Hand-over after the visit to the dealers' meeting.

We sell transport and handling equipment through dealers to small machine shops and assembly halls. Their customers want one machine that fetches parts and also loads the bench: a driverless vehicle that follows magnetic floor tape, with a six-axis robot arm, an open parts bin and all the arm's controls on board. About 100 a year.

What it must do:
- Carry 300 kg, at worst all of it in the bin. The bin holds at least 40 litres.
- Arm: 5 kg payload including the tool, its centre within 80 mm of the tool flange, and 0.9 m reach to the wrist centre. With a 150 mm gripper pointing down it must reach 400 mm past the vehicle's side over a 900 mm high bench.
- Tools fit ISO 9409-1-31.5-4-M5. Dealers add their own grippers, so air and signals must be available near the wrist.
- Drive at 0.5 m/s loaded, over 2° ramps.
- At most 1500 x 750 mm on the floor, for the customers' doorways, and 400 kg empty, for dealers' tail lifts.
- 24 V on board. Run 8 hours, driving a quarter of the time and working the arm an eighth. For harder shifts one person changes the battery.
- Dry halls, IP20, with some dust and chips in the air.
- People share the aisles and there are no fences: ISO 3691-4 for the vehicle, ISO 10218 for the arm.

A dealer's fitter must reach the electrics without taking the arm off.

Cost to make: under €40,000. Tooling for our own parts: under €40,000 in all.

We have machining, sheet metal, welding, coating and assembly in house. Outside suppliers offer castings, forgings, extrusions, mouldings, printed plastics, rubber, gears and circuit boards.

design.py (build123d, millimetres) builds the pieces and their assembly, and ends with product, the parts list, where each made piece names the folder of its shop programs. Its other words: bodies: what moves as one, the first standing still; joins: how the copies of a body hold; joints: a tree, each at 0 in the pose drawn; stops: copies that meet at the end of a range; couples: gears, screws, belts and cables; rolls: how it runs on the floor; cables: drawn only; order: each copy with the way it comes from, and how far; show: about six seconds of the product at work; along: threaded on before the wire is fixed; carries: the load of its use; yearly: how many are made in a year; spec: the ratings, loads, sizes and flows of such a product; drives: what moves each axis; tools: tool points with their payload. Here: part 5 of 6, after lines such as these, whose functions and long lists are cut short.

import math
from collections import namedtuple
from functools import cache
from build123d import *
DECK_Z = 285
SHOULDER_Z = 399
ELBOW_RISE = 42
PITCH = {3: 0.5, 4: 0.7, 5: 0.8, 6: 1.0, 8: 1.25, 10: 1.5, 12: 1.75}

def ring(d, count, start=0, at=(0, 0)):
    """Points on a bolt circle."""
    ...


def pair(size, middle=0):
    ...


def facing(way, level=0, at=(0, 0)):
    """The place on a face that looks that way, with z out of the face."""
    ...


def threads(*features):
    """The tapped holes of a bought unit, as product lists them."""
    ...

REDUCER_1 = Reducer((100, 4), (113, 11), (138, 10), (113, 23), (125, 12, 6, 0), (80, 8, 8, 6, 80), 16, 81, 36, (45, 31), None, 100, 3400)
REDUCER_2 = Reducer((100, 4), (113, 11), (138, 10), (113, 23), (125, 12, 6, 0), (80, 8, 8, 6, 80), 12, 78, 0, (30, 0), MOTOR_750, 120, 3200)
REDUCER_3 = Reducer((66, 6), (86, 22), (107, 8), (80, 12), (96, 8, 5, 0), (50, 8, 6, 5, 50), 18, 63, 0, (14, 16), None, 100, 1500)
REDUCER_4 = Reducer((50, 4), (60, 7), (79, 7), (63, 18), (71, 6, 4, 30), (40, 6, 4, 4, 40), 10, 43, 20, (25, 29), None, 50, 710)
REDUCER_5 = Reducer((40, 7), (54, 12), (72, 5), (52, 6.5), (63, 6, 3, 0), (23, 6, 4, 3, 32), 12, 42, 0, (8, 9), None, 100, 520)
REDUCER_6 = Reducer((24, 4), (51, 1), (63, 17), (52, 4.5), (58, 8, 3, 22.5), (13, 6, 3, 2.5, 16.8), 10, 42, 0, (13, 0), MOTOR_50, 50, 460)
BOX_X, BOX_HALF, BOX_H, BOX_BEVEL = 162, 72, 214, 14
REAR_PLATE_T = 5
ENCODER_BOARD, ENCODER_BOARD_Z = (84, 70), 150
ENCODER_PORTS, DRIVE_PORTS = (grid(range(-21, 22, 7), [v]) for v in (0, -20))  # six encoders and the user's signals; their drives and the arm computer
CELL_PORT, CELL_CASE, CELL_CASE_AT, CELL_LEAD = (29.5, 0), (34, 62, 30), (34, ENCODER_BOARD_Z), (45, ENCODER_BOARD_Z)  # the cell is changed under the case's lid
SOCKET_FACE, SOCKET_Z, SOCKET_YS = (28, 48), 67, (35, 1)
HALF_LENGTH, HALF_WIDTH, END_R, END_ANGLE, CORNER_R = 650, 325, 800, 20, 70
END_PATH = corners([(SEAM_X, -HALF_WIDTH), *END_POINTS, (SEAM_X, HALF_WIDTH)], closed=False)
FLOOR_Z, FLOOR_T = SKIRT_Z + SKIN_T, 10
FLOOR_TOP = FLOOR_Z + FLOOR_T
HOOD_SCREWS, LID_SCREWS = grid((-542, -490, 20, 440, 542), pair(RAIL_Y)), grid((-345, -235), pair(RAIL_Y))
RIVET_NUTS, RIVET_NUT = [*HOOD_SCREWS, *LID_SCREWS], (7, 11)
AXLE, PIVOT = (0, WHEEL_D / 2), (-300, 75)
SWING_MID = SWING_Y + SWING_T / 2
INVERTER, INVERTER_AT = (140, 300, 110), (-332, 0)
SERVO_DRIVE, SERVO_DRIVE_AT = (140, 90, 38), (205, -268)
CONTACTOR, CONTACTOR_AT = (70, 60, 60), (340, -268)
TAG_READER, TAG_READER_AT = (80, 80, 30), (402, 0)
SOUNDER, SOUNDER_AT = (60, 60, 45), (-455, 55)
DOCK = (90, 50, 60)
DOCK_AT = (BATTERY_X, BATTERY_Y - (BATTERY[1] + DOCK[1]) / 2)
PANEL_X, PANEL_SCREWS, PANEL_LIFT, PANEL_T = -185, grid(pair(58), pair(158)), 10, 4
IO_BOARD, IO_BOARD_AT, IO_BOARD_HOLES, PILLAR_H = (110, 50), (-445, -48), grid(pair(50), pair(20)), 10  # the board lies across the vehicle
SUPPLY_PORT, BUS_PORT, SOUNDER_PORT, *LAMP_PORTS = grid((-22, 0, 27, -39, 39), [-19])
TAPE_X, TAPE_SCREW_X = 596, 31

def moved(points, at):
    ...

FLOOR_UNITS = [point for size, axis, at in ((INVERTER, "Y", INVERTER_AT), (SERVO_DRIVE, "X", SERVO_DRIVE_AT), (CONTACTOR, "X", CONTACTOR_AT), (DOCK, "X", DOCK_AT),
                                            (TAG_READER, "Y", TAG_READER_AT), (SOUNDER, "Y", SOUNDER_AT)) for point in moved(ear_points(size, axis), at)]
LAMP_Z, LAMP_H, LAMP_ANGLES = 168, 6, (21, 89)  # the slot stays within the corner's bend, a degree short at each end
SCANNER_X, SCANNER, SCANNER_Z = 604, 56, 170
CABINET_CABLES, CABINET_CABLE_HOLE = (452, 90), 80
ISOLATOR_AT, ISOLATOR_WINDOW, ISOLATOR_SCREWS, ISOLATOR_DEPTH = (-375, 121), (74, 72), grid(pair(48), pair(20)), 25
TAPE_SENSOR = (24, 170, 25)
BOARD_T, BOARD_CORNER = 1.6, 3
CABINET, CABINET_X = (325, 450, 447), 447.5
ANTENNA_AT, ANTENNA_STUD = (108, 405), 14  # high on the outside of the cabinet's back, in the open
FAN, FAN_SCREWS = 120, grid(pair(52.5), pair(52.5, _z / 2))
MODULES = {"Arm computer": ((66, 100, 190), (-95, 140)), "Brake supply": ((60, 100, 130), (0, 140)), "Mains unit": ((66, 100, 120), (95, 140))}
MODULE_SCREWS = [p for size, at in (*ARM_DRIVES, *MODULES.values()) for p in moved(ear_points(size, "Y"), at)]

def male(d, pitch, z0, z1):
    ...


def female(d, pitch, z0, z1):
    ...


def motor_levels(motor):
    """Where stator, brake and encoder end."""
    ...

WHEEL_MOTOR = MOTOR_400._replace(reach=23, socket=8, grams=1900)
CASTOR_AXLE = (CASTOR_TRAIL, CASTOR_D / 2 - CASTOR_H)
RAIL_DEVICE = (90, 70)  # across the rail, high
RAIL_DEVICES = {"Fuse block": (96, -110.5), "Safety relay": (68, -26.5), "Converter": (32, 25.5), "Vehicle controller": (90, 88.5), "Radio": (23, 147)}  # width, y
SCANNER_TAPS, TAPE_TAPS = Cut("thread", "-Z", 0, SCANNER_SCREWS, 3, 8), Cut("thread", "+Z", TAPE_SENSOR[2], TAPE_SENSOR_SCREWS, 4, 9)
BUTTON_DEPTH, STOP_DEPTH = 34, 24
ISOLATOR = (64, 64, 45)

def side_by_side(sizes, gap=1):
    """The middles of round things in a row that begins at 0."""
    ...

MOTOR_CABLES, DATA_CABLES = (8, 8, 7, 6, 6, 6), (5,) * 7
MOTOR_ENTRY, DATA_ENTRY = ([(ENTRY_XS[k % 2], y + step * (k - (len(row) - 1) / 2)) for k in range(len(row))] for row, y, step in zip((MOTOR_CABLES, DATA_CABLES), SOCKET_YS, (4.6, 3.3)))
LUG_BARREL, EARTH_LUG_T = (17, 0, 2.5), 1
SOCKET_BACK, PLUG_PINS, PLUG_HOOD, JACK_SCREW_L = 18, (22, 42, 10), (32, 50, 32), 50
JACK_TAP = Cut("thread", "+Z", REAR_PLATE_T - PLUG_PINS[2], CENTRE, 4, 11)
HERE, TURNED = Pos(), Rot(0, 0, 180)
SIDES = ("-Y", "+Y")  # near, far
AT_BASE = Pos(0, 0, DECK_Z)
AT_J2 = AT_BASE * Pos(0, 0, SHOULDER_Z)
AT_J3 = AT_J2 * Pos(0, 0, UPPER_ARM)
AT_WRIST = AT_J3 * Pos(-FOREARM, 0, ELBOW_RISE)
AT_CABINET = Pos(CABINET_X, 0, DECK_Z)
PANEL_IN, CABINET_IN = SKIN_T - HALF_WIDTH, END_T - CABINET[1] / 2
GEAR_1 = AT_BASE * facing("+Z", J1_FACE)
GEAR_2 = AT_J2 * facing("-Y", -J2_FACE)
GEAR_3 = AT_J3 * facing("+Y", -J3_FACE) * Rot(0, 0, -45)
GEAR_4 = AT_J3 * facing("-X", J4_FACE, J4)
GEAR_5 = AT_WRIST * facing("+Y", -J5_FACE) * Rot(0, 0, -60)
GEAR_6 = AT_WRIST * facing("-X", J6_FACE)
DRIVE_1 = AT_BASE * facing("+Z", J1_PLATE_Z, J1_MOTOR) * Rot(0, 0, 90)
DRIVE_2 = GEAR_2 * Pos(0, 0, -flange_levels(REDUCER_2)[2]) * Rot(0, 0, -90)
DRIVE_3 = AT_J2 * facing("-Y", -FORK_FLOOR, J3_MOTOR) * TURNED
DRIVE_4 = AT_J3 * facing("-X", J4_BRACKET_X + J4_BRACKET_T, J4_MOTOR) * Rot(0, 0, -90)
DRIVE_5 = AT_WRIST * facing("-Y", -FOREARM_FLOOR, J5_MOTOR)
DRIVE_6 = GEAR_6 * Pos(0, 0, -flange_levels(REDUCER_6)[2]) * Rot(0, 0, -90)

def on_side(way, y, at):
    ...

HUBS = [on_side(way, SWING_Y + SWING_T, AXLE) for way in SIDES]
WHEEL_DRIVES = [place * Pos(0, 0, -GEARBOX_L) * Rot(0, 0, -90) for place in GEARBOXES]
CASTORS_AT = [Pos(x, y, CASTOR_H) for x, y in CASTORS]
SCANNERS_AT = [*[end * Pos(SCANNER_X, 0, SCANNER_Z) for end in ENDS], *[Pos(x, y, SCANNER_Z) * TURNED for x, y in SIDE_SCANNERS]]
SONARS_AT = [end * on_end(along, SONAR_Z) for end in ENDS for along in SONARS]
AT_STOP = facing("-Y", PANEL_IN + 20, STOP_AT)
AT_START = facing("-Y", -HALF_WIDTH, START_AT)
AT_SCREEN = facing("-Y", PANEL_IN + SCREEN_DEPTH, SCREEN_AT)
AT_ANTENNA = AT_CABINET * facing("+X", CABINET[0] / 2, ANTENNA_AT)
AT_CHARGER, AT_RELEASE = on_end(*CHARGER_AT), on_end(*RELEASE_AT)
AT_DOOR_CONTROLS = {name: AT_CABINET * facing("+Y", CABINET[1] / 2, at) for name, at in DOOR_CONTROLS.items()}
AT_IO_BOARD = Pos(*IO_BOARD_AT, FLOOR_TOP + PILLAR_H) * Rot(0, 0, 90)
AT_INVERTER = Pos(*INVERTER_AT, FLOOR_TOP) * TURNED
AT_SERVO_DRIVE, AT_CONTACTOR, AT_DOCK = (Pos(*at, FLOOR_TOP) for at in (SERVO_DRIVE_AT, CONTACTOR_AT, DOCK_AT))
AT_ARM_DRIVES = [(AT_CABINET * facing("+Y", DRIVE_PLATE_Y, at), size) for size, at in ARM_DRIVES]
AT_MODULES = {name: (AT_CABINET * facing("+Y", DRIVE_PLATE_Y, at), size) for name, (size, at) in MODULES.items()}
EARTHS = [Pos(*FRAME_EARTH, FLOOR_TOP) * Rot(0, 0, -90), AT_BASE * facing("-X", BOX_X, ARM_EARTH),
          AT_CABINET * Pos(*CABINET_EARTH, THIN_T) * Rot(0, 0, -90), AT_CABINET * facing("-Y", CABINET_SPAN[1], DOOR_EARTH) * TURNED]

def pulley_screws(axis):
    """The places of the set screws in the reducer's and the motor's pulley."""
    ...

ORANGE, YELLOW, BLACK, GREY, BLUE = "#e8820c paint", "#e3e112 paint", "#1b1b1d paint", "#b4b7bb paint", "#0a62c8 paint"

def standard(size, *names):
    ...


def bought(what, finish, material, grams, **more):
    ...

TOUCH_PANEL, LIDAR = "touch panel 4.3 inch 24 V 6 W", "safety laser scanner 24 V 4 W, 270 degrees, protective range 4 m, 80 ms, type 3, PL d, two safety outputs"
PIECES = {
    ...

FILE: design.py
    "Isolator switch": bought("load switch 24 V 250 A", "#50555a plastic", "plastic", 320, threads=[female(22, 1.5, 0, 15)]),
    "Screen case": bought(TOUCH_PANEL, "black plastic", "plastic", 220), "Screen bezel": bought(TOUCH_PANEL, "#c4c8d0 plastic", "plastic", 8),
    "Screen glass": bought(TOUCH_PANEL, "#12a0f0 plastic", "glass", 20), "Screen clamp": bought("panel clamp frame for a 119 x 93 cut-out", "black plastic", "plastic", 25),
    "Scanner body": bought(LIDAR, "#28a8c8 paint", "aluminium", 180, threads=threads(SCANNER_TAPS)), "Scanner head": bought(LIDAR, "black plastic", "plastic", 70),
    "Corner lamp": bought("flexible LED strip, blue, 24 V 1 W", "#1028e0 plastic", "silicone", 10),
    "Fan": bought("fan 120 x 25, 24 V 4 W", "black plastic", "plastic", 160),
    "Arm drive": bought("AC servo drive 230 V 750 W with braking resistor, brake output, safe torque off and safely limited speed", "#d8d8d0 plastic", "aluminium", 1200),
    "Wrist drive": bought("AC servo drive 230 V 100 W, 3 A peak, with brake output, safe torque off and safely limited speed", "#d8d8d0 plastic", "aluminium", 800),
    "Arm computer": bought("robot motion controller 24 V 30 W", "#3a4a5a paint", "aluminium", 1600),
    "Brake supply": bought("isolated DC converter 24 V 240 W, with remote on and off", "aluminium", "aluminium", 1000),
    "Mains unit": bought("mains filter with earth bar, 30 mA residual-current breaker and two contactors, 230 V 16 A", "#50555a plastic", "plastic", 1100),
    "Power connector": bought("keyed rectangular panel socket 36 pole, 250 V 13 A, with earth pin", "#50555a plastic", "plastic", 70, threads=threads(JACK_TAP)),
    "Signal connector": bought("keyed rectangular panel socket 36 pole, screened, for signals", "#50555a plastic", "plastic", 60, threads=threads(JACK_TAP)),
    "Power plug": bought("keyed rectangular plug 36 pole, 250 V 13 A, touch-proof, with cable clamp", "#50555a plastic", "plastic", 90),
    "Signal plug": bought("keyed rectangular plug 36 pole, screened, for signals, with cable clamp", "#50555a plastic", "plastic", 80),
    "Plug screw": bought("knurled thumb screw M4 x 50", "zinc steel", "steel", 14, threads=[male(4, PITCH[4], 0, -JACK_SCREW_L)]),
    "User socket": bought("circular socket 10 pole 24 V, with cap", ORANGE, "aluminium", 30, threads=[male(12, 1, 0, -12)]),
    "Air port": bought("bulkhead air fitting for 4 mm hose", ORANGE, "brass", 15, threads=[male(8, 1.25, 0, -9)]),
    **standard("ISO4762 M3x6", "Board screw"), **standard("ISO7380 M3x8", "J6 output screw", "Side bracket screw"),
    **standard("ISO4762 M3x8", "Scanner screw", "Elbow lid screw", "J4 motor screw", "Forearm cover screw", "Connector plate screw"),
    **standard("ISO4762 M3x10", "J5 motor screw", "J6 motor screw"), **standard("ISO4762 M3x12", "J5 case screw"),
    **standard("ISO4762 M3x16", "J5 trunnion screw"), **standard("ISO4762 M3x30", "J6 case screw"), **standard("ISO10642 M4x12", "J5 output screw"),
    **standard("ISO4762 M4x8", "Module screw", "Power connector screw", "Signal connector screw", "Cell case screw"),
    **standard("ISO4762 M4x10", "Tape sensor screw", "Turret lid screw", "Turret cover screw", "J4 bracket screw", "J5 plate screw"),
    **standard("ISO4762 M4x12", "Wheel motor screw", "Unit screw", "Rear plate screw", "Belt cover screw", "Cable cover screw", "Saddle screw", "J3 motor screw", "Elbow rear screw"),
    **standard("ISO4762 M4x16", "J4 case screw"), **standard("ISO4762 M4x25", "J3 trunnion screw", "Elbow middle screw"), **standard("ISO4762 M4x30", "Fan screw"),
    **standard("ISO4762 M4x35", "Elbow front screw"), **standard("ISO4762 M4x60", "J4 output screw"),
    **standard("ISO4762 M5x6", "Earth screw"), **standard("ISO4762 M5x12", "Panel rest screw"), **standard("ISO4762 M5x10", "Tape bracket screw", "Mount screw"), **standard("ISO4762 M5x20", "Electrical plate screw"),
    **standard("ISO4762 M5x16", "J1 motor screw", "J2 motor screw", "J3 case screw", "J3 plate screw"),
    **standard("ISO4762 M6x12", "Battery screw"), **standard("ISO4762 M6x20", "Drive cap screw", "J1 case screw", "J2 case screw", "J3 output screw", "J1 plate screw"),
    **standard("ISO4762 M6x25", "Carrier screw"), **standard("ISO4762 M6x40", "Spindle screw"),
    **standard("ISO4762 M8x12", "Cabinet screw"), **standard("ISO4762 M8x16", "Castor screw"), **standard("ISO4762 M8x20", "Lap screw", "J2 output screw"),
    **standard("ISO4762 M12x45", "Foot bolt"), **standard("ISO10642 M8x25", "Lug screw", "Deck screw", "J1 output screw"),
    **standard("ISO7380 M3x6", "Isolator screw"), **standard("ISO7380 M4x6", "Rail screw"), **standard("ISO7380 M6x12", "Bin screw"),
    **standard("ISO7380 M5x8", "Panel screw", "Door screw"), **standard("ISO7380 M5x10", "Skirt screw", "Hood screw", "Battery door screw"), **standard("ISO7380 M5x12", "Hood lid screw"),
    "Hatch screw": {"bought": "ISO10642 M5x20", "finish": YELLOW},
    **standard("ISO4026 M6x8", "Pin set screw"), **standard("ISO2338 8x20", "Foot pin"), **standard("ISO2338 6x24", "Lap pin"),
    **standard("ISO4035 M12x1", "Socket nut"), **standard("ISO4035 M8", "Air port nut"), **standard("ISO4026 M4x20", "J1 jack screw"),
    **standard("ISO2338 4x16", "Forearm pin"),
    **standard("CLINCH M3", "Clinch nut"), **standard("STUD M5x12", "Earth stud"), **standard("ISO4032 M5", "Earth nut"),
}

# ---------------------------------------------------------------- order of assembly; every screw but those of the earth points takes thread locker
UP, DOWN, FRONT, REAR, NEAR, FAR = [0, 0, 1], [0, 0, -1], [-1, 0, 0], [1, 0, 0], [0, -1, 0], [0, 1, 0]


def some(name, last=1, first=1):
    return [f"{name}-{k}" for k in range(first, last + 1)]


def nth(k, *names):
    return [f"{name}-{k}" for name in names]


def share(k, name, count):
    """The k-th set of that many copies."""
    return some(name, k * count, (k - 1) * count + 1)


def put(copies, way=None, travel=60, **more):
    """A step; a plain name stands for its first copy."""
    copies = copies if isinstance(copies, list) else [copies if copies[0] == "@" else f"{copies}-1"]
    return {"put": copies, **({"from": list(way), "travel": travel} if way else {}), **more}


def group(name, steps, way=None, travel=60, **more):
    return [{"group": name, "steps": steps}, put("@" + name, way, travel, **more)]


def motor_of(axis, k=1):
    return nth(k, *[f"{axis} {part}" for part in ("stator", "rotor", "brake", "encoder")])


def reducer_of(axis):
    return [f"{axis} {part}-1" for part in ("circular spline", "flexspline", "wave generator", "output seal")]


def bearing_of(place, k=1):
    return nth(k, f"{place} bearing inner ring", f"{place} bearing outer ring")


def against(way):
    return [-v for v in way]


def normal(place):
    return list(Plane(place).z_dir)


def pulley_steps(axis, k, way):
    """The reducer's pulley (1) or the motor's (2), and its set screw."""
    return [put(f"{axis} {('pulley', 'motor pulley')[k - 1]}", way), put(nth(k, f"{axis} pulley screw"), normal(pulley_screws(axis)[k - 1]), 30)]


def belt_step(axis):
    return put(f"{axis} belt", in_place="wound")  # an endless belt, slipped over its pulleys while the motor is slid in


def earth_steps(k):
    way, travel = normal(EARTHS[k - 1]), 250 if k == 1 else 30
    return [put(nth(k, "Earth lug"), way, travel), put(nth(k, "Earth screw") if k < 3 else nth(k - 2, "Earth nut"), way, travel)]


def motor_group(axis, plate, shaft):
    """A motor on its plate, with its pulley; shaft is the way that its shaft points."""
    return [put(plate), put(motor_of(axis), against(shaft)), put(some(f"{axis} motor screw", 4), against(shaft), 130), *pulley_steps(axis, 2, shaft)]

def drive_unit(k, out):
    inward = against(out)
    wheel = [put(nth(k, "Wheel hub")), put(nth(k, "Tyre"), out), put(bearing_of("Wheel", 2 * k - 1), out), put(bearing_of("Wheel", 2 * k), out), put(nth(k, "Bearing spacer"), out)]
    gear_motor = [put(nth(k, "Gearbox case", "Gearbox carrier", "Gearbox sun")), put(motor_of("Wheel", k), inward), put(share(k, "Wheel motor screw", 4), inward, 130)]
    unit = [put(nth(k, "Swing arm")), put(nth(k, "Castor shoe"), DOWN), put(nth(k, "Pivot bush"), out), *group(f"gear motor {k}", gear_motor, inward), put(nth(k, "Spindle"), out),
            put(share(k, "Spindle screw", 4), out, 100), *group(f"wheel {k}", wheel, out), put(nth(k, "Circlip"), out), put(nth(k, "Drive cap"), out, 100), put(share(k, "Drive cap screw", 6), out)]
    return [put(nth(k, "Pivot lug"), UP, 30), put(share(k, "Lug screw", 2), DOWN), *group(f"drive unit {k}", unit, out, 400),
            put(nth(k + 2, "Pivot lug"), UP, 250), put(share(k + 2, "Lug screw", 2), DOWN), put(nth(k, "Pivot pin"), out, 120), put(nth(k, "Pin set screw"), UP, 200)]


def panel_steps(name, k, nut_name, nut_k, place):
    return [put(nth(k, name), normal(place)), put(nth(nut_k, nut_name), against(normal(place)), 40)]


def hood_end(k, out):
    """The nose (1) or the tail (2), with its scanner, lamps and trim."""
    sonars = [step for n in range(1, 6) for step in panel_steps("Sonar", n, "Sonar nut", n, SONARS_AT[n - 1])] if k == 1 else []
    lamps = [put(nth(2 * k - 1 + n, "Corner lamp"), [-out[0] * 0.57, -out[0] * y * 0.82, 0], 20) for n, y in enumerate((1, -1))]
    return group(f"hood end {k}", [put(nth(k, "Hood end")), put(("Nose shell", "Tail shell")[k - 1], out, 150), put(nth(k, "Scanner bracket"), DOWN, 170), put(nth(k, "Scanner body", "Scanner head"), UP, 80),
                                   put(share(k, "Scanner screw", 2), DOWN), *lamps, *sonars, put(nth(k, "End trim"), out, 150)], out, 160)


def side_scanner(k):
    return group(f"side scanner {k}", [put(nth(k, "Side bracket")), put(nth(k + 2, "Scanner body", "Scanner head"), UP, 80), put(share(k + 2, "Scanner screw", 2), DOWN)], UP, 130)


FRAME_ORDER = [
    put("Floor plate"), put("Nose skirt", FRONT, 150), put("Tail skirt", REAR, 150), put([*some("Frame post", 8), *some("Door post", 2)], UP), put("Battery tray", UP),
    *group("ladder", [put("Frame rail"), put(some("Cross tube", 4), FAR), put(["Frame rail-2"], FAR), put(some("Short post", 2), DOWN), put("Castor bridge", DOWN),
                      put(some("Short post", 6, 3), UP), put("Arm pad", UP), put([*some("Deck post", 6), *some("Hatch post", 4)], UP)], UP, 200), put(some("Rivet nut", len(RIVET_NUTS)), UP),
    put(some("Rocker buffer", 4), UP, 220), *drive_unit(1, NEAR), *drive_unit(2, FAR),
    *[put(nth(k, "Castor plate", "Castor fork", "Castor wheel"), DOWN, 150) for k in range(1, 5)], put(some("Castor screw", 16), DOWN, 120),
    put("Near skirt", NEAR), put("Far skirt", FAR), put(some("Skirt screw", 12), DOWN), put("Panel rest", UP, 220), put(some("Panel rest screw", 3), UP, 220),
    *[step for k in (1, 2) for step in group(f"tape sensor {k}", [put(nth(k, "Tape bracket")), put(nth(k, "Tape sensor"), DOWN), put(share(k, "Tape sensor screw", 2), UP)], UP, 260)],
    put(some("Tape bracket screw", 4), UP, 250),
    put(nth(1, "Inverter", "Wheel drive", "Contactor", "Battery dock", "Tag reader", "Sounder"), UP, 260), put(some("Unit screw", len(FLOOR_UNITS)), UP, 260), *earth_steps(1),
    put(some("Plate spacer", 4), UP, 250),
    *group("electrical plate", [put("Electrical plate"), put("DIN rail", UP), put(some("Rail screw", 2), UP), put([f"{name}-1" for name in RAIL_DEVICES], UP)], path=[[0, 0, 100], [-10, 0, 0], [0, 0, 160]]),
    put(some("Electrical plate screw", 4), UP, 250),
    put(some("Board pillar", 4), UP, 250), put("IO board", UP, 250), put(some("Board screw", 4), UP, 250),
    put("Battery strap", path=[[0, 0, 20], [15, 0, 0], [0, 0, 240]]), put(some("Battery screw", 2), UP, 250),
    *[step for k in range(6, 11) for step in panel_steps("Sonar", k, "Sonar nut", k, SONARS_AT[k - 1])],
    *panel_steps("Charging socket", 1, "Panel nut", 3, AT_CHARGER), *panel_steps("Release switch", 1, "Panel nut", 5, AT_RELEASE),
]
HOOD_ORDER = [put("Hood top"), put(some("Clinch nut", 12, 5), DOWN), put("Hood grommet", UP)]
CONTROL_PANEL_ORDER = [
    put("Control panel"), put(["Stop cup-1", "Screen tray-1", *share(1, "Panel tab", 4)], FAR), put("Side trim", NEAR),
    *group("isolator bracket", [put("Isolator bracket"), put(some("Clinch nut", 4), FAR)], FAR), put(some("Isolator screw", 4), NEAR), put("Isolator handle", NEAR), put("Isolator switch", FAR),
    *panel_steps("Stop button", 1, "Panel nut", 1, AT_STOP), *panel_steps("Start button", 1, "Panel nut", 2, AT_START),
    put(nth(1, "Screen case", "Screen bezel", "Screen glass"), NEAR), put("Screen clamp", FAR),
]
CONTROLLER_ORDER = [put("Drive plate"), put([*some("Arm drive", 3), *some("Wrist drive", 3), *nth(1, *MODULES)], FAR), put(some("Module screw", len(MODULE_SCREWS)), FAR, 220)]
CABINET_ORDER = [
    put("Cabinet floor"), put("Earth stud", DOWN), put(some("Cabinet lug", 2), REAR), put("Cabinet top", UP), put("Cabinet end", NEAR), put("Door frame", FAR), put("Fan hood", NEAR),
    *earth_steps(3), *panel_steps("Antenna", 1, "Panel nut", 4, AT_ANTENNA), *group("filter", [put("Filter mat"), put("Filter magnet", FAR)], DOWN),
    put("Fan", FAR, 460), put(some("Fan screw", 4), FAR, 460), put(some("Plate pillar", 4), FAR, 460),
    *group("controller", CONTROLLER_ORDER, FAR, 460), put(some("Mount screw", 4), FAR, 460),
]
DOOR_ORDER = [put("Cabinet door"), put(["Earth stud-2"], FAR), *earth_steps(4), put(["Stop button-2", *nth(1, "Brake button", "Mode switch", "Pendant socket")], FAR), put(some("Panel nut", 9, 6), NEAR, 40)]
BASE_ORDER = [
    put("Base"), put("J1 stop pin", UP), put("J1 stop", UP),
    *group("axis 1 reducer", [put("Carrier"), put(reducer_of("J1"), UP, 80), put(some("J1 case screw", 12), UP), *pulley_steps("J1", 1, DOWN), put(some("J1 spacer", 4), DOWN)], UP, 100),
    put(some("Carrier screw", 8), UP), *group("axis 1 motor", motor_group("J1", "J1 motor plate", UP), DOWN, 200), put(some("J1 plate screw", 4), DOWN, 220), belt_step("J1"),
    put(some("J1 jack screw", 2), REAR, 120),
    *group("rear plate", [put("Rear plate"), put(some("Board pillar", 8, 5), FRONT), put("Encoder board", FRONT), put(some("Board screw", 8, 5), FRONT),
                          put(nth(1, "Power connector", "Signal connector"), FRONT), put([*some("Power connector screw", 2), *some("Signal connector screw", 2)], FRONT), *earth_steps(2),
                          put("Air port", REAR), put("Air port nut", FRONT), put("Backup cell", REAR), put(some("Cell case screw", 2), REAR)],
           REAR), put(some("Rear plate screw", 6), REAR),
    put("Cable sleeve", UP, 110), put("Turret", UP), put(some("J1 output screw", 8), UP, 280), put("Turret lid", UP, 240), put(some("Turret lid screw", 4), UP, 250), put(some("Lap pin", 2), FAR),
    put(some("J2 stop pin", 2), NEAR, 100), put(some("J2 stop", 2), FAR, 30),
]
UPPER_ARM_ORDER = [
    put("Upper arm"), *group("axis 2 drive", [put(reducer_of("J2")), put(motor_of("J2"), FAR), put(some("J2 motor screw", 4), FAR, 130)], NEAR, 180), put(some("J2 case screw", 12), NEAR),
    put("J2 liner", FAR), *group("axis 3 motor", motor_group("J3", "J3 motor plate", NEAR), path=[[0, 0, 13], [0, -180, 0]]), put(some("J3 plate screw", 3), NEAR),
    put("Saddle cover", UP, 280), put(some("Saddle screw", 3), UP, 280),
]
ELBOW_ORDER = [
    put("Elbow housing"), *group("axis 4 reducer", [put(reducer_of("J4")), *pulley_steps("J4", 1, REAR)], FRONT, 120), put(some("J4 case screw", 6), FRONT, 90),
    *group("axis 4 motor", motor_group("J4", "J4 bracket", FRONT), UP, 80), belt_step("J4"), put(some("J4 bracket screw", 2), UP, 80),
    put(bearing_of("J4"), FRONT), put("J4 sleeve", FRONT, 120), *group("axis 4 shaft", [put("J4 shaft"), put("Forearm pin", FRONT)], FRONT), put("J3 stop pin", FAR), put("J3 stop", FAR),
]
ARM_ORDER = [
    *BASE_ORDER, *group("upper arm", UPPER_ARM_ORDER, FAR, 250), put(some("J2 output screw", 8), NEAR),
    *group("support cheek", [put("Support cheek"), put(bearing_of("J2"), NEAR)], FAR), put(some("Lap screw", 4), FAR),
    *[step for k, out in ((1, NEAR), (2, FAR)) for step in (put(nth(k, "Turret gasket"), out), put(nth(k, "Turret cover"), out), put(share(k, "Turret cover screw", 7), out))],
    *group("elbow", ELBOW_ORDER, UP, 180), put(reducer_of("J3"), NEAR, 80), put(some("J3 case screw", 8), NEAR), put(some("J3 output screw", 8), FAR, 180),
    put(bearing_of("J3"), FAR), put("J3 trunnion", FAR), put(some("J3 trunnion screw", 6), FAR), *pulley_steps("J3", 1, NEAR), belt_step("J3"),
    put("Belt gasket", NEAR), put("Belt cover", NEAR), put(some("Belt cover screw", 9), NEAR), put("Cable gasket", FAR), put("Cable cover", FAR), put(some("Cable cover screw", 7), FAR),
    put("Forearm", FRONT), put(some("J4 output screw", 6), FRONT, 280), put("Root plug", FRONT, 150),
    put("Elbow cover", UP), put([*some("Elbow front screw", 2), *some("Elbow middle screw", 2), *some("Elbow rear screw", 2)], UP), put("Elbow lid", UP), put(some("Elbow lid screw", 2), UP),
    put("Wrist", FRONT, 120), put(reducer_of("J5"), NEAR), put(some("J5 case screw", 6), NEAR), put(some("J5 output screw", 6), FAR, 100),
    put(bearing_of("J5"), FAR), put("J5 trunnion", FAR), put(some("J5 trunnion screw", 4), FAR),
    *group("axis 5 motor", motor_group("J5", "J5 motor plate", NEAR), NEAR, 130), *pulley_steps("J5", 1, NEAR), belt_step("J5"), put(some("J5 plate screw", 2), NEAR),
    *group("axis 6 drive", [put(reducer_of("J6")), put(motor_of("J6"), REAR), put(some("J6 motor screw", 4), REAR, 100)], FRONT, 120),
    *group("nose", [put("Nose ring"), put("Nose seal", REAR)], FRONT), put(some("J6 case screw", 8), FRONT), put("Tool flange", FRONT), put(some("J6 output screw", 6), FRONT), put("Flange cap", FRONT),
    *group("user connectors", [put("Connector plate"), put(["User socket-1", "Air port-2"], UP), put(["Socket nut-1", "Air port nut-2"], DOWN)], UP), put(some("Connector plate screw", 4), UP),
    *[step for k, out in ((1, NEAR), (2, FAR)) for step in (put(nth(k, "Forearm gasket"), out), put(nth(k, "Forearm cover"), out), put(share(k, "Forearm cover screw", 6), out))],
]
ORDER = [
    *FRAME_ORDER, *group("hood", HOOD_ORDER, UP, 240), *hood_end(1, FRONT), *hood_end(2, REAR), put(some("Hood screw", len(HOOD_SCREWS)), UP),
    *group("control panel", CONTROL_PANEL_ORDER, NEAR, 120),
    *group("far panel", [put("Far panel"), put(share(2, "Panel tab", 4), NEAR), put(["Side trim-2"], FAR)], FAR, 120), put(some("Panel screw", 8), UP),
    put("Bumper switch", FRONT, 130), put(["Bumper switch-2"], REAR, 130), put("Bumper", FRONT, 130), put(["Bumper-2"], REAR, 130),
    *group("deck", [put("Deck"), put(some("Hatch ledge", 2), DOWN)], UP), put(some("Deck screw", 6), UP), put(some("Foot pin", 2), UP),
    *group("arm", ARM_ORDER, UP), put(some("Foot bolt", 4), UP, 60),
    *group("cabinet", CABINET_ORDER, UP), put(some("Cabinet screw", 4), UP), put("Deck grommet", path=[[0, 0, 40], [0, 220, 0]]),
    put("Cable entry", path=[[38, 0, 0], [0, 0, 30], [0, 120, 0]]), put(nth(1, "Power plug", "Signal plug"), REAR, 40), put(some("Plug screw", 2), REAR, 55),
    *side_scanner(1), *side_scanner(2), put(some("Side bracket screw", 8), UP, 100), put("Deck hatch", UP, 25), put(some("Hatch screw", 2), UP),
    *group("door", DOOR_ORDER, FAR), put(some("Door screw", 6), FAR),
    put("Hood lid", UP, 100), put(some("Hood lid screw", 4), UP, 100), put("Front hatch", UP, 30), put(some("Hatch screw", 6, 3), UP), put("Bin", UP, 30), put(some("Bin screw", 4), UP, 220),
    put("Battery", FAR, 400), *group("battery door", [put("Battery door"), put(some("Door pad", 2), NEAR)], FAR), put(some("Battery door screw", 4), FAR),
]


# ---------------------------------------------------------------- what moves, and how
def copies_in(steps):
    return [copy for step in steps for copy in (copies_in(step["steps"]) if "group" in step else step["put"]) if copy[0] != "@"]


def every(*names):
    return [copy for copy in copies_in(ORDER) if copy.rpartition("-")[0] in names]


def of_axis(axis, *parts):
    return every(*[f"{axis} {part}" for part in parts])


MOTOR_CASE = ("stator", "brake", "encoder", "motor screw")
GEAR_CASE = ("circular spline", "output seal", "case screw")
GEAR_OUTPUT = ("flexspline", "output screw")
BELT_PARTS = ("belt", "motor plate", "plate screw")
BODIES = {
    "vehicle": ["Floor plate-1"],
    "turret": [*every("Turret", "Cable sleeve", "Turret lid", "Turret lid screw", "Support cheek", "Lap pin", "Lap screw", "Turret gasket", "Turret cover", "Turret cover screw"),
               *of_axis("J1", *GEAR_OUTPUT), *of_axis("J2", *GEAR_OUTPUT, "bearing outer ring", "stop pin", "stop")],
    "upper arm": [*every("Upper arm", "Belt gasket", "Belt cover", "Belt cover screw", "Cable gasket", "Cable cover", "Cable cover screw", "Saddle cover", "Saddle screw"),
                  *of_axis("J2", *MOTOR_CASE, *GEAR_CASE, "bearing inner ring", "liner"), *of_axis("J3", *MOTOR_CASE, *GEAR_CASE, *BELT_PARTS, "bearing outer ring")],
    "elbow": [*every("Elbow housing", "Elbow cover", "Elbow front screw", "Elbow middle screw", "Elbow rear screw", "Elbow lid", "Elbow lid screw"),
              *of_axis("J3", *GEAR_OUTPUT, "bearing inner ring", "trunnion", "trunnion screw", "stop pin", "stop"), *of_axis("J4", *MOTOR_CASE, *GEAR_CASE, "belt", "bracket", "bracket screw", "bearing outer ring")],
    "forearm": [*every("Forearm", "Forearm pin", "Root plug", "Forearm gasket", "Forearm cover", "Forearm cover screw", "Connector plate", "Connector plate screw", "User socket", "Socket nut"),
                *nth(2, "Air port", "Air port nut"), *of_axis("J4", *GEAR_OUTPUT, "shaft", "sleeve", "bearing inner ring"), *of_axis("J5", *MOTOR_CASE, *GEAR_CASE, *BELT_PARTS, "bearing outer ring")],
    "wrist": [*every("Wrist", "Nose ring", "Nose seal"), *of_axis("J5", *GEAR_OUTPUT, "bearing inner ring", "trunnion", "trunnion screw"), *of_axis("J6", *MOTOR_CASE, *GEAR_CASE)],
    "flange": ["Tool flange-1", "Flange cap-1", *of_axis("J6", *GEAR_OUTPUT)],
}
JOINTS, COUPLES, DRIVES = [], [], []


def hinge(name, on, moves, place, axis, **more):
    JOINTS.append({"name": name, "type": "hinge", "on": on, "moves": moves, "at": place.position, "axis": axis, **more})


# The controller keeps the arm off the cabinet, the bin and the deck. It also sets speed and acceleration from the arm's pose and load, so that the arm
# puts at most 400 N m of tipping moment on the floor, or 80 N m about axis 1, or a share of each, and stops within these in 0.2 s.
# The axes reach their top speeds with the arm drawn in.
# It takes 780 N m to lift the tail with 2950 N in the bin; braking at the tyres' grip, 2.1 m/s2, takes 340 N m of that.
# axis, from, to, direction, range, the link that carries the motor, reducer, motor, rated and peak N m, degrees a second
ARM_AXES = [("J1", "vehicle", "turret", UP, (-170, 170), "vehicle", GEAR_1, REDUCER_1, DRIVE_1, 137, 333, 288),
            ("J2", "turret", "upper arm", NEAR, (-100, 130), "upper arm", GEAR_2, REDUCER_2, DRIVE_2, 178, 459, 240),
            ("J3", "upper arm", "elbow", NEAR, (-200, 70), "upper arm", GEAR_3, REDUCER_3, DRIVE_3, 87, 204, 300),
            ("J4", "elbow", "forearm", FRONT, (-270, 270), "elbow", GEAR_4, REDUCER_4, DRIVE_4, 16, 44, 400),
            ("J5", "forearm", "wrist", NEAR, (-130, 130), "forearm", GEAR_5, REDUCER_5, DRIVE_5, 15, 34, 405),
            ("J6", "wrist", "flange", FRONT, (-400, 400), "wrist", GEAR_6, REDUCER_6, DRIVE_6, 5.4, 16, 600)]
for axis, parent, child, way, limits, carrier, gear, unit, drive, rated, peak, speed in ARM_AXES:
    hinge(axis, parent, child, gear, way, range=limits)
    hinge(f"{axis} input", carrier, f"{axis} input", gear, way)
    BODIES[f"{axis} input"] = nth(1, *[f"{axis} {part}" for part in ("wave generator", *(["rotor"] if unit.motor else ["pulley", "pulley screw"]))])
    COUPLES.append({"follows": f"{axis} input", "drive": axis, "ratio": unit.ratio * (1 if carrier == child else -1), "between": [f"{axis} wave generator-1", f"{axis} flexspline-1"], "unit": True})
    if not unit.motor:
        hinge(f"{axis} motor", carrier, f"{axis} motor", drive, way)
        BODIES[f"{axis} motor"] = [*of_axis(axis, "rotor", "motor pulley"), f"{axis} pulley screw-2"]
        COUPLES.append({"follows": f"{axis} motor", "drive": f"{axis} input", "between": [f"{axis} motor pulley-1", f"{axis} pulley-1"], "belt": f"{axis} belt-1"})
    DRIVES.append({"joint": axis, "by": [f"{axis} stator-1", f"{axis} rotor-1"], "rated": rated, "peak": peak, "speed": speed, "brake": True})

SWING = (-1.7, 1.7)  # the crest and the foot of a 2 degree ramp take 1.3
for k, side in enumerate(("near", "far"), 1):
    BODIES[f"{side} swing"] = [*nth(k, "Swing arm", "Pivot bush", "Gearbox case", "Wheel stator", "Wheel brake", "Wheel encoder", "Spindle", "Circlip", "Castor shoe", "Castor plate"), *share(k, "Castor screw", 4),
                               *share(k, "Wheel motor screw", 4), *share(k, "Spindle screw", 4), *share(k, "Wheel bearing inner ring", 2)]
    BODIES[f"{side} wheel"] = [*nth(k, "Wheel hub", "Tyre", "Bearing spacer", "Drive cap", "Gearbox carrier"), *share(k, "Drive cap screw", 6), *share(k, "Wheel bearing outer ring", 2)]
    BODIES[f"{side} rotor"] = nth(k, "Wheel rotor", "Gearbox sun")
    hinge(f"{side} swing", "vehicle", f"{side} swing", on_side(SIDES[k - 1], SWING_MID, PIVOT), FAR, range=SWING, holds_by="load")
    hinge(f"{side} wheel", f"{side} swing", f"{side} wheel", HUBS[k - 1], FAR)
    hinge(f"{side} rotor", f"{side} swing", f"{side} rotor", WHEEL_DRIVES[k - 1], FAR)
    COUPLES.append({"follows": f"{side} rotor", "drive": f"{side} wheel", "ratio": 40, "between": nth(k, "Gearbox sun", "Gearbox carrier"), "unit": True})
    DRIVES.append({"joint": f"{side} wheel", "by": nth(k, "Wheel stator", "Wheel rotor"), "rated": 47, "peak": 140, "speed": 382, "brake": True})
for k, place in enumerate(CASTORS_AT, 1):
    BODIES[f"castor {k}"], BODIES[f"castor wheel {k}"] = nth(k, "Castor fork"), nth(k, "Castor wheel")
    hinge(f"castor {k}", {1: "near swing", 2: "far swing"}.get(k, "vehicle"), f"castor {k}", place, UP)
    hinge(f"castor wheel {k}", f"castor {k}", f"castor wheel {k}", place * facing("+Y", 0, CASTOR_AXLE), FAR)
STOPS = [*[(f"{side} swing", at, f"Swing arm-{k}", f"Rocker buffer-{k + 2 * end}") for k, side in enumerate(("near", "far"), 1) for end, at in enumerate(SWING)],
         *[("J1", at, "Turret-1", "J1 stop-1") for at in pair(170.5)], ("J2", -100.5, "Upper arm-1", "J2 stop-1"), ("J2", 130.5, "Upper arm-1", "J2 stop-2"),
         *[("J3", at, "J3 stop-1", "Upper arm-1") for at in (-200.5, 70.5)]]


def joined(how, first, *others):
    return [[first, other, how] for other in others]


JOINS = [
    # MIG fillets on the frame, TIG seams on hood and cabinet
    *joined("weld", "Floor plate-1", "Nose skirt-1", "Tail skirt-1", "Battery tray-1", *some("Frame post", 8), *some("Door post", 2)),
    *[join for k in (1, 2) for join in joined("weld", f"Frame rail-{k}", *some("Cross tube", 4), *some("Frame post", 8)[k - 1::2], f"Short post-{k}", *some("Deck post", 6)[k - 1::2], *some("Hatch post", 4)[k - 1::2])],
    *[join for k in (1, 2) for join in joined("weld", f"Cross tube-{k + 1}", *share(k + 1, "Short post", 2)) + joined("weld", f"Swing arm-{k}", f"Castor shoe-{k}")],
    *joined("weld", "Castor bridge-1", *some("Short post", 2)), *joined("weld", "Arm pad-1", *some("Short post", 6, 3)),
    *joined("weld", "Hood end-1", "Nose shell-1", "Scanner bracket-1"), *joined("weld", "Hood end-2", "Tail shell-1", "Scanner bracket-2"),
    *joined("weld", "Control panel-1", "Stop cup-1", "Screen tray-1", *share(1, "Panel tab", 4)), *joined("weld", "Far panel-1", *share(2, "Panel tab", 4)),
    *joined("weld", "Cabinet floor-1", "Cabinet top-1", "Cabinet end-1", "Door frame-1"), *joined("weld", "Cabinet top-1", "Cabinet end-1", "Door frame-1"),
    *joined("weld", "Deck-1", *some("Hatch ledge", 2)), *joined("weld", "Cabinet end-1", "Fan hood-1"), *joined("weld", "Cabinet floor-1", *some("Cabinet lug", 2)),
    *joined("glue", "Filter mat-1", "Filter magnet-1"), *joined("magnet", "Cabinet end-1", "Filter magnet-1"),
    *joined("glue", "Nose shell-1", "End trim-1", *share(1, "Corner lamp", 2)), *joined("glue", "Tail shell-1", "End trim-2", *share(2, "Corner lamp", 2)),
    *joined("glue", "Control panel-1", "Side trim-1"), *joined("glue", "Far panel-1", "Side trim-2"),
    *joined("glue", "Nose skirt-1", "Bumper-1", "Bumper switch-1"), *joined("glue", "Tail skirt-1", "Bumper-2", "Bumper switch-2"),
    *joined("snap", "DIN rail-1", *[f"{name}-1" for name in RAIL_DEVICES]), *joined("clamp", "Screen case-1", "Screen clamp-1"),
    *joined("glue", "Screen case-1", "Screen glass-1", "Screen bezel-1"),  # one bought unit, bonded by its maker
    *joined("glue", "Battery door-1", *some("Door pad", 2)), *[[f"Frame rail-{2 - k % 2}", f"Rivet nut-{k}", "crimp"] for k in range(1, len(RIVET_NUTS) + 1)],
    *joined("snap", "Hood top-1", "Hood grommet-1"), *joined("snap", "Deck-1", "Deck grommet-1"),
    *joined("press", "Isolator bracket-1", *some("Clinch nut", 4)), *joined("press", "Hood top-1", *some("Clinch nut", 12, 5)),
    *joined("press", "Cabinet floor-1", "Earth stud-1"), *joined("press", "Cabinet door-1", "Earth stud-2"),
    *joined("press", "Deck-1", "Cable entry-1", *some("Foot pin", 2)), *joined("press", "Turret-1", *some("Lap pin", 2), *some("J2 stop pin", 2)),  # m6 and oversize pins in H7 holes
    *joined("press", "Base-1", "J1 stop pin-1"), *joined("press", "Elbow housing-1", "J3 stop pin-1"), *joined("press", "J4 shaft-1", "Forearm pin-1"), *joined("press", "Upper arm-1", "J2 liner-1"),
    *[[f"{axis} stop pin-{k}", f"{axis} stop-{k}", "press"] for axis, k in (("J1", 1), ("J2", 1), ("J2", 2), ("J3", 1))],
    # the bearings' outer rings are tight; the inner rings slide on their journals
    *joined("press", "Forearm-1", "Root plug-1", "J5 bearing outer ring-1"), *joined("press", "Nose ring-1", "Nose seal-1"), *joined("press", "Tool flange-1", "Flange cap-1"),
    *joined("press", "Upper arm-1", "J3 bearing outer ring-1"), *joined("press", "Support cheek-1", "J2 bearing outer ring-1"),
    *joined("press", "Elbow housing-1", "J4 bearing outer ring-1"),
    *[join for k in (1, 2) for join in joined("press", f"Wheel hub-{k}", f"Tyre-{k}", *share(k, "Wheel bearing outer ring", 2)) + joined("press", f"Swing arm-{k}", f"Pivot bush-{k}")],
]

# ---------------------------------------------------------------- cables
# The red and black cables of 13 and 10 and the earth wires are single cores; every other cable holds all the leads of its unit.
# The ties that hold them to the frame, and to the links on each side of a joint, are left out
BEND = 3.5  # radius, in diameters
RED, DARK, POWER, SIGNAL, AIR, EARTH = "red rubber", "black rubber", "#e06010 plastic", "#787c80 plastic", "#2878d8 plastic", "#80b020 plastic"
CABLES = []


def lay(d, finish, *way, bend=BEND):
    """A cable through these corners; a name among them is the body that the following ones move with."""
    body, stations = "vehicle", []
    for item in way:
        if isinstance(item, str):
            body = item
        else:
            stations.append((body, Vector(item)))
    runs = [(b - a).normalized() for (_, a), (_, b) in zip(stations, stations[1:])]
    through = [[*stations[0], runs[0]]]
    for (body, corner), back, onward in zip(stations[1:], runs, runs[1:]):
        lead = max(bend * d * math.tan(math.radians(back.get_angle(onward)) / 2), 1.5)
        through += [[body, corner - back * lead, back], [body, corner + onward * lead, onward]]
    CABLES.append({"d": d, "finish": finish, "through": [*through, [*stations[-1], runs[-1]]]})


def on(place, *way):
    """Corners given on a piece."""
    return [item if isinstance(item, str) else (place * Pos(*item)).position for item in way]


def above(point, z):
    return Vector(Vector(point).X, Vector(point).Y, z)


def span(d, finish, start, end, z, *via):
    """From one upright terminal to another, at that height."""
    lay(d, finish, start, *[above(point, z) for point in (start, *via, end)], end)


def terminal(name, row, along=0):
    """On a rail device: row -1 and 1 are its front and rear shoulder, 0 its top."""
    return Vector(PANEL_X + 37 * row, RAIL_DEVICES[name][1] + along, FLOOR_TOP + PANEL_LIFT + PANEL_T + RAIL_DEVICE[1] - 18 * abs(row))


def strip(place, size, along):
    """On the terminal strip of a boxed unit."""
    return on(place, (along, size[1] / 2 - 11, size[2] + 8))[0]


def io_port(at):
    return on(AT_IO_BOARD, (*at, BOARD_T))[0]


def sonar_lead(side, rise):
    """Out of one half of a sonar's back, and upward."""
    return [(4.5 * side, 0, -36), (4.5 * side, 0, -50), (4.5 * side, rise, -50)]


def lanes(d, finish, start, end, *via):
    """From one upright terminal to another, through these corners."""
    lay(d, finish, start, above(start, via[0][2]), *via, above(end, via[-1][2]), end)


def inverter(x):
    return strip(AT_INVERTER, INVERTER, INVERTER_AT[0] - x)


def dock(x):
    return strip(AT_DOCK * TURNED, DOCK, DOCK_AT[0] - x)


def wheel_drive(x):
    return strip(AT_SERVO_DRIVE, SERVO_DRIVE, x - SERVO_DRIVE_AT[0])


def contactor(x):
    return strip(AT_CONTACTOR, CONTACTOR, x - CONTACTOR_AT[0])


# the heights at which the cables run along the vehicle: over the wheel motors and the battery, under the frame's cross tubes
HEAVY_Z, LAMP_LANE_Z, SIGNAL_Z, RAIL_LOOP_Z, UNDER_HOOD_Z = 157, 150, 170, 132, 200
MAIN, TRACTION, FOUR_CORE, FEED = 13, 10, 11, 6  # 50 and 25 mm2; 4 mm2 with a brake pair, or 2 x 6 mm2; 2 x 1.5 mm2
STUDS = (-36, -12, 12, 36)  # along the fuse block
RELAY = dict(zip(("wheel drive", "contactor", "near scanner", "release switch", "bumper", "scanner", "sonars", "mains unit", "mode switch", "pendant", "far scanner"), range(-30, 31, 6)))


def relay(name, row=1):
    return terminal("Safety relay", row, RELAY[name])


# battery, fuses, isolator, inverter and traction
span(MAIN, RED, dock(216), terminal("Fuse block", 1, STUDS[2]), HEAVY_Z)
span(MAIN, DARK, dock(238), terminal("Fuse block", 1, STUDS[3]), HEAVY_Z, (150, -74.5))
for along, x, z in ((STUDS[0], -222, 140), (STUDS[1], -285, 118)):
    start = terminal("Fuse block", -1, along)
    lay(MAIN, RED, start, above(start, HEAVY_Z), (x, -265, z), (ISOLATOR_AT[0] + ISOLATOR[0] / 2, -265, z))
for finish, along, x in ((RED, STUDS[2], -305), (DARK, STUDS[3], -335)):
    span(MAIN, finish, terminal("Fuse block", -1, along), inverter(x), UNDER_HOOD_Z)
span(TRACTION, RED, terminal("Fuse block", 1, STUDS[1]), contactor(345), HEAVY_Z, (140, -122.5))
span(TRACTION, RED, contactor(322), wheel_drive(250), 140)
span(TRACTION, DARK, terminal("Fuse block", 1, STUDS[0]), wheel_drive(233), HEAVY_Z, (125, -146.5))
end = dock(262)
lay(FOUR_CORE, DARK, *on(AT_CHARGER, (0, 0, -BUTTON_DEPTH), (0, 0, -50)), (560, 60, HEAVY_Z), above(end, HEAVY_Z), end)
for k, swing in enumerate(("near swing", "far swing")):
    end, back, tail = motor_levels(WHEEL_MOTOR)
    power, signal = on(WHEEL_DRIVES[k], *[(0, WHEEL_MOTOR.side / 2 + WHEEL_MOTOR.socket, z) for z in ((end + back) / 2, (back + tail) / 2)])
    start, x = wheel_drive(172 + 16 * k), 98 + 22 * k
    lay(FOUR_CORE, POWER, start, above(start, 123), *[(x + 4, -60, 123)][:k], swing, (x, power.Y, power.Z), power)
    start, x = wheel_drive(146 + 10 * k), 70 + 12 * k
    lay(4, SIGNAL, start, above(start, 100), (start.X - 5, -160, 70), (x, -75, 70), swing, (x, signal.Y, signal.Z), signal)

# the stop circuit at the wheel drive and the contactor, the drive's bus, and the key switch that asks for the wheels to be freed
for start, end, x in ((relay("wheel drive"), wheel_drive(204), 110), (terminal("Vehicle controller", 1, -40), wheel_drive(214), 128)):
    lanes(4, SIGNAL, start, end, (50, start.Y, 158), (x - 15, start.Y, 138), (x, -80, 138))
start = relay("contactor")
span(4, DARK, start, contactor(364), SIGNAL_Z, (310, start.Y))
end = relay("release switch")
lay(4, SIGNAL, *on(AT_RELEASE, (0, 0, -BUTTON_DEPTH), (0, 0, -55)), (560, -70, 156), (440, end.Y, SIGNAL_Z), above(end, SIGNAL_Z), end)
# the leads of the side scanners leave their backs, and are long enough to lift them out
for place, end in zip(SCANNERS_AT[2:], (relay("near scanner"), relay("far scanner"))):
    start, bend = on(place, *[(-SCANNER / 2 - out, 0, UNDER_HOOD_Z - SCANNER_Z) for out in (0, 18)])
    lay(4, SIGNAL, start, bend, (bend.X, end.Y, bend.Z), (190, end.Y, bend.Z), (115, end.Y, SIGNAL_Z), above(end, SIGNAL_Z), end)

# 24 V controls
span(FEED, DARK, terminal("Fuse block", 0, 35) - (22, 0), terminal("Converter", 0, -8) - (22, 0), RAIL_LOOP_Z + FEED)
for finish, (one, along), (other, to), x in ((DARK, ("Converter", 10), ("Radio", 0), -22),
                                             (DARK, ("Safety relay", -6), ("Converter", -8), -4), (DARK, ("Converter", 10), ("Vehicle controller", -20), -4),
                                             (SIGNAL, ("Safety relay", 0), ("Vehicle controller", -30), 12), (SIGNAL, ("Vehicle controller", 25), ("Radio", 0), 12)):
    span(4, finish, terminal(one, 0, along) + (x, 0), terminal(other, 0, to) + (x, 0), RAIL_LOOP_Z)
span(4, SIGNAL, inverter(-360), terminal("Vehicle controller", 0, -35) - (13, 0), 180)
for finish, start, end, x in ((DARK, terminal("Converter", -1), io_port(SUPPLY_PORT), -245), (SIGNAL, terminal("Vehicle controller", -1, -28), io_port(BUS_PORT), -254)):
    lanes(4, finish, start, end, (x, start.Y - 20, 125), (x, end.Y, 148))
span(3.5, DARK, strip(Pos(*SOUNDER_AT, FLOOR_TOP), SOUNDER, -15), io_port(SOUNDER_PORT), 102)
end = terminal("Vehicle controller", 1, -30)
span(4, SIGNAL, strip(Pos(*TAG_READER_AT, FLOOR_TOP), TAG_READER, -6), end, SIGNAL_Z, (340, end.Y))
end, (start,) = terminal("Vehicle controller", -1, -40), on(AT_SCREEN, (-34, 28, -30))
lay(4, SIGNAL, start, (start.X, end.Y, start.Z), above(end, start.Z), end)
for place, depth, x, along in ((AT_STOP, STOP_DEPTH, -290, -12), (AT_START, BUTTON_DEPTH, -282, -18)):
    (start,), end = on(place, (0, 11, 5 - depth)), terminal("Safety relay", -1, along)
    lanes(4, SIGNAL, start, end, (x, start.Y, UNDER_HOOD_Z), (x, -230, 162), (x, end.Y, 162))

# at each end: the scanner's safety outputs and its data, tape sensor, bumper switch, five sonars in series and two lamps
for k, row in enumerate((-1, 1)):
    scanner = lambda y: [(SCANNER_X - SCANNER / 2, y, UNDER_HOOD_Z), (558, y, UNDER_HOOD_Z), (558, y, SIGNAL_Z)]
    for lead, end in (([(HALF_LENGTH, 0, 38), (630, 0, 38), (625, -40, 90), (625, -40, SIGNAL_Z)], relay("bumper", row)),
                      (scanner(-10), relay("scanner", row)), (scanner(10), terminal("Vehicle controller", row, -18)),
                      ([(TAPE_X, 75, FLOOR_Z + TAPE_SENSOR[2]), (TAPE_X, 75, 70), (604, 35, SIGNAL_Z)], terminal("Vehicle controller", row, -8))):
        lay(4, SIGNAL, *[(row * x, y, z) for x, y, z in lead], (row * 440, end.Y, SIGNAL_Z), above(end, SIGNAL_Z), end)
    sonars, end = SONARS_AT[5 * k:5 * k + 5], relay("sonars", row)
    for one, other in zip(sonars, sonars[1:]):
        lay(3.5, SIGNAL, *on(one, *sonar_lead(1, 25)), *on(other, *sonar_lead(-1, 25)[::-1]))
    lay(3.5, SIGNAL, *on(sonars[0], *sonar_lead(-1, 58)), (row * 578, -row * 235, 146), (row * 566, -row * 100, 146), (row * 520, end.Y, 146), (row * 440, end.Y, SIGNAL_Z), above(end, SIGNAL_Z), end)
    lamp = lambda side, angle: on(Pos(row * END_PATH[3][0], side * END_PATH[3][1], LAMP_Z) * Rot(0, 0, 90 - row * (90 - side * angle)), (CORNER_R - 7, 0, 0), (CORNER_R - 25, 0, 0))
    lay(3, DARK, *lamp(-1, 40), (row * 595, -200, 160), (row * 585, 0, 160), (row * 595, 200, 160), *lamp(1, 40)[::-1])
    end = io_port(LAMP_PORTS[k])
    y, onward = (15, [(330, 15, 164), (280, 15, LAMP_LANE_Z), (-380, 15, LAMP_LANE_Z)]) if k else (end.Y, [(-500, end.Y, 164)])
    lay(3, DARK, *lamp(-1, 65), (row * 578, -240, 164), (row * 550, y, 164), *onward, above(end, onward[-1][2]), end)

# the cabinet
HOLE_X, HOLE_Y = CABINET_CABLES


def module(name, along):
    return strip(*AT_MODULES[name], along)


def front(unit, across_face, down):
    """On the face of a module."""
    place, size = unit
    return on(place, (across_face, down, size[2]))[0]


def loop(d, finish, start, end, *via):
    """Between two terminals that face the door, through these corners (x, z)."""
    y = max(start.Y, end.Y) + BEND * d + 1
    lay(d, finish, start, *[(x, y, z) for x, z in ((start.X, start.Z), *via, (end.X, end.Z))], end)


def to_cabinet(d, finish, start, lane, z, at, rise, *onward, via=()):
    """From an upright terminal under the cross tubes, in a lane past the side scanners at that height, and up through the cabinet's floor at that place in its hole."""
    y, (riser,) = [start, *map(Vector, via)][-1].Y, moved([at], CABINET_CABLES)
    lay(d, finish, start, above(start, max(SIGNAL_Z, start.Z + 35)), *via, (115, y, SIGNAL_Z), (195, y if lane is None else lane, z), (310, y if lane is None else lane, z),
        (410, riser[1], z), (*riser, z), (*riser, DECK_Z + rise), *onward)


def toward(end, y):
    return [(end.X, y, end.Z), end]


to_cabinet(5, SIGNAL, terminal("Vehicle controller", 1, 20), 74, 208, (12, -24), 22, *toward(module("Arm computer", 18), 50))
to_cabinet(FEED, DARK, terminal("Fuse block", 0, 40) + (20, 0), None, 190, (12, -12), 28, *toward(module("Brake supply", 18), 0))
to_cabinet(4, SIGNAL, terminal("Vehicle controller", 1, 10), 66, 162, (22, -14), 20, *toward(front(AT_MODULES["Brake supply"], 22, 8), 20))
to_cabinet(6, SIGNAL, relay("mains unit"), None, UNDER_HOOD_Z, (12, -2), 34, *toward(module("Mains unit", -14), 10))
start = inverter(-385)
to_cabinet(9, DARK, start, None, UNDER_HOOD_Z, (12, 12), 40, *toward(module("Mains unit", 18), 20), via=[(start.X, 162, start.Z + 35), (-280, 162, SIGNAL_Z)])
end, bend = on(AT_ANTENNA, (0, 0, -ANTENNA_STUD), (0, 0, -ANTENNA_STUD - 20))
to_cabinet(4, DARK, terminal("Radio", 1, 6), None, 160, (12, 24), 56, above(bend, DECK_Z + 56), bend, end)
loop(FEED, DARK, module("Brake supply", -18), front(AT_MODULES["Arm computer"], 24, 8))
end = module("Brake supply", 0)
lay(3, DARK, *on(AT_CABINET, (0, CABINET_IN + 12, (CABINET[2] - FAN) / 2), (0, CABINET_IN + 12, 25), (0, -20, 25)), (end.X, -20, end.Z), end)
# mains run from drive to drive; the bus cable also carries 24 V, safe torque off and the brake release
MAINS_UNIT, COMPUTER, (FIRST, *_, LAST) = AT_MODULES["Mains unit"], AT_MODULES["Arm computer"], AT_ARM_DRIVES
loop(7, DARK, front(MAINS_UNIT, 0, -28), front(LAST, 8, 35), (598, 505))
loop(5, SIGNAL, front(COMPUTER, -8, -28), front(FIRST, -8, -55), (305, 520))
loop(4, SIGNAL, front(MAINS_UNIT, 24, -10), front(LAST, 8, -46), (604, 450), (604, 590))
for one, other in zip(AT_ARM_DRIVES, AT_ARM_DRIVES[1:]):
    loop(7, DARK, front(other, -8, -10), front(one, 8, 35))
    loop(5, SIGNAL, front(one, 8, -28), front(other, -8, -55))

# the door's leads hang in loops, so that it can be set aside
for name, d, depth, y, end in (("Cabinet stop button", 4, STOP_DEPTH, 160, front(MAINS_UNIT, 26, 8)), ("Brake button", 4, BUTTON_DEPTH, 176, front(LAST, 8, -28)),
                               ("Mode switch", 4, BUTTON_DEPTH, 176, front(COMPUTER, -8, -10)), ("Pendant socket", 7, BUTTON_DEPTH, 165, front(COMPUTER, -24, 8))):
    (start,), back, low = on(AT_DOOR_CONTROLS[name], (0, 0, -depth)), y - 2 * BEND * d, DECK_Z + 45
    lay(d, SIGNAL, start, (start.X, y, start.Z), (start.X, y, low), (end.X, back, low), (end.X, back, end.Z), end)
# the mode switch's safety contacts, and the pendant's stop button and enabling switch, go straight to the safety relay
for name, d, contact, at, via in (("Mode switch", 4, "mode switch", (22, -3), []), ("Pendant socket", 5, "pendant", (22, 8), [(HOLE_X + 22, 160, DECK_Z + 20)])):
    end, bend = on(AT_DOOR_CONTROLS[name], (8, 0, -BUTTON_DEPTH), (8, 0, -BUTTON_DEPTH - 31))
    to_cabinet(d, SIGNAL, relay(contact), None, 180, at, 20, *via, above(bend, DECK_Z + 20), bend, end)

# earth wires: inverter to frame, power connector to the arm's base, mains unit to cabinet and door
LUG_ENDS = [on(place, LUG_BARREL)[0] for place in EARTHS]
end = LUG_ENDS[0]
lay(3, EARTH, (INVERTER_AT[0] - INVERTER[0] / 2, 90, 60), (end.X, 90, 60), (end.X, 90, end.Z), end)
end = LUG_ENDS[1]
lay(3, EARTH, (end.X, SOCKET_YS[0] - 10, DECK_Z + SOCKET_Z + SOCKET_FACE[1] / 2), (end.X, SOCKET_YS[0] - 10, end.Z), end)
start, other, (end, door) = front(MAINS_UNIT, 28, 26), front(MAINS_UNIT, -28, 8), LUG_ENDS[2:]
lay(3, EARTH, start, (start.X, -30, start.Z), (end.X, -30, end.Z), end)
lay(3, EARTH, other, (other.X, 40, other.Z), (other.X, 130, DECK_Z + 15), (other.X, 190, DECK_Z + 15), (other.X, door.Y, door.Z), door)

# from the drives, under the deck and up through the cable entry, to the two plugs behind the arm's base
PLUG_FOOT, SOCKET_X, BOARD_X = DECK_Z + SOCKET_Z - PLUG_HOOD[1] / 2, BOX_X - SOCKET_BACK, BOX_X - PILLAR_H - BOARD_T
GAP_ZS = (232, 243)  # two layers between hood and deck


def to_arm(start, row, k, x, z, lane, entry, *via):
    off, low = side_by_side(row, 1.5)[k] - (sum(row) + 1.5 * (len(row) - 1)) / 2, GAP_ZS[k % 2]
    y = HOLE_Y + off
    return [start, *(via or [(start.X, y, start.Z)]), (x, y, DECK_Z + 35), (x, y, z), (x - 40, y, z), (280, lane + off, z), (228, entry[1], low), (*entry, low), (*entry, PLUG_FOOT)]


for k, (d, entry) in enumerate(zip(MOTOR_CABLES, MOTOR_ENTRY)):
    lay(d, POWER, *to_arm(strip(*AT_ARM_DRIVES[k], -6), MOTOR_CABLES, k, HOLE_X - 12, GAP_ZS[1], 39, entry))
for k, (d, entry, (port, down)) in enumerate(zip(DATA_CABLES, DATA_ENTRY, DRIVE_PORTS)):
    start = strip(*AT_ARM_DRIVES[k], 6) if k < 6 else module("Arm computer", -18)
    lay(d, SIGNAL, *to_arm(start, DATA_CABLES, k, HOLE_X - 1, GAP_ZS[0], -5, entry, *([] if k < 6 else [(start.X, 124, start.Z), (HOLE_X + 5, 124, DECK_Z + 70)])))
    # on the rear plate, from the signal socket to the encoder board
    y, top = SOCKET_YS[1] + port / 2, ENCODER_BOARD_Z - down
    lay(3, SIGNAL, *on(AT_BASE, (SOCKET_X, y, SOCKET_Z), (124, y, SOCKET_Z), (124, port, top), (BOARD_X, port, top)))
y, z = CELL_LEAD
lay(2.5, DARK, *on(AT_BASE, (BOX_X + REAR_PLATE_T, y, z), (141, y, z), (141, CELL_PORT[0], z), (BOARD_X, CELL_PORT[0], z)), bend=3)

# The arm's harness of torsion-rated cable is a flat bundle of two layers that twists in the hollow axes and swings under the turret's cover.
# It fans out to one layer between the J2 motor and the liner, and closes to a ring in the J4 sleeve.
# In the base it runs past the J1 motor to the front and back to the axis: that loop shares J1's twist, and lets the rear plate be drawn out by 120.
# Under the cable cover it takes a loose turn round axis 3, which -200 degrees wind in from radius 44 to 27; about 480 lie free between its ties.
# In the elbow the forearm's six lines lie in a loose coil behind axis 4, which 270 degrees either way wind in to radius 25 or out to 36.
# They are tied at the coil's start and in the forearm, and turn with the sleeve; about 1000 lie free, so they twist by under 300 degrees a metre.
LANE, LAYER, FAN_R, FAN_STEP, RING_R = 5.2, 2.6, 44, 7.5, 5.2
SIDE_LANE, LOOP_X = 56, -72
J3_TURN = [(-42, 105, -24), (-42, 105, 20), (-18, 105, 46), (20, 102, 46), (44, 98, 20), (44, 95, -46), (0, 95, -46), (0, 95, 0)]
COIL_AT, COIL_R, COIL_PITCH, COIL_CORNERS = (5, 48), 31, 17.5, 33  # eight corners a turn
COIL = [(-COIL_PITCH * k / 8, *ring(2 * COIL_R, 1, 202.5 - 45 * k, COIL_AT)[0]) for k in range(COIL_CORNERS)]
IN_TURRET = on(AT_BASE, (0, 0, 60), (0, 0, 262), (0, 68, 262), (0, 102.5, 295), (0, 102.5, SHOULDER_Z))
IN_UPPER_ARM = [*on(AT_J2, (0, 30, FAN_R), (0, 30, 84), (26, 34, 140), (26, 34.5, 229), (26, 100, 311), (26, 104, 340)), *on(AT_J3, *J3_TURN)]
IN_ELBOW = on(AT_J3, (0, 12, 0), *COIL, (-88, -18, 52), (-118, 0, 46), (-150, 0, ELBOW_RISE))


def beside(points, u, v):
    """The inner corners of a way that starts upward, for the cable that lies u and v off its middle."""
    offset, way = Vector(u, v), []
    for before, corner, after in zip(points, points[1:], points[2:]):
        back, onward = (corner - before).normalized(), (after - corner).normalized()
        offset -= back * (offset.dot(back + onward) / back.dot(back + onward))
        way.append(corner + offset)
        offset -= onward * offset.dot(onward)
    return way


def from_socket(z):
    y = SOCKET_YS[0] + 9
    return [(SOCKET_X, y, z), (132, y, z), (100, SIDE_LANE, z), (LOOP_X, SIDE_LANE, z)]


def from_board(k, z, lane=SIDE_LANE):
    """Down from its port, forward in that lane, and into the loop at that height."""
    y, level = ENCODER_PORTS[k][0], 118.4 - 4.7 * k
    return [(BOARD_X, y, ENCODER_BOARD_Z), (133.5, y, ENCODER_BOARD_Z), (133.5, y, level), (133.5, -lane, level), (45, -lane, level), (LOOP_X, -lane, z)]


def harness(d, finish, source, lane, layer, reach, *tail, **more):
    """From the base through so many links; lane and layer are its place in the bundle."""
    u, v, z = lane * LANE, layer * LAYER, source[-1][2]
    (x, top), = ring(2 * FAN_R, 1, 90 - FAN_STEP * (2 * lane - layer * math.copysign(0.5, lane)))
    way, in_ring = beside([*IN_UPPER_ARM, *IN_ELBOW], u, v), Vector(0, -math.sqrt(3) * lane, layer).normalized() * RING_R
    upper, elbow = way[:len(IN_UPPER_ARM) - 1], way[len(IN_UPPER_ARM) - 1:]
    links = [["turret", *beside(IN_TURRET, u, v), "upper arm"], [*on(AT_J2, (x, 101 + v, top), (x, 30 + v, top)), *upper[:2]], [*upper[2:], "elbow"],
             [*elbow, IN_ELBOW[-1] + in_ring, "forearm", *on(AT_WRIST * Pos(in_ring), (147, 0, 0))]]
    lay(d, finish, *on(AT_BASE, *source, (LOOP_X, v, z), (u, v, z)), *[corner for link in links[:reach] for corner in link], *tail, **more)
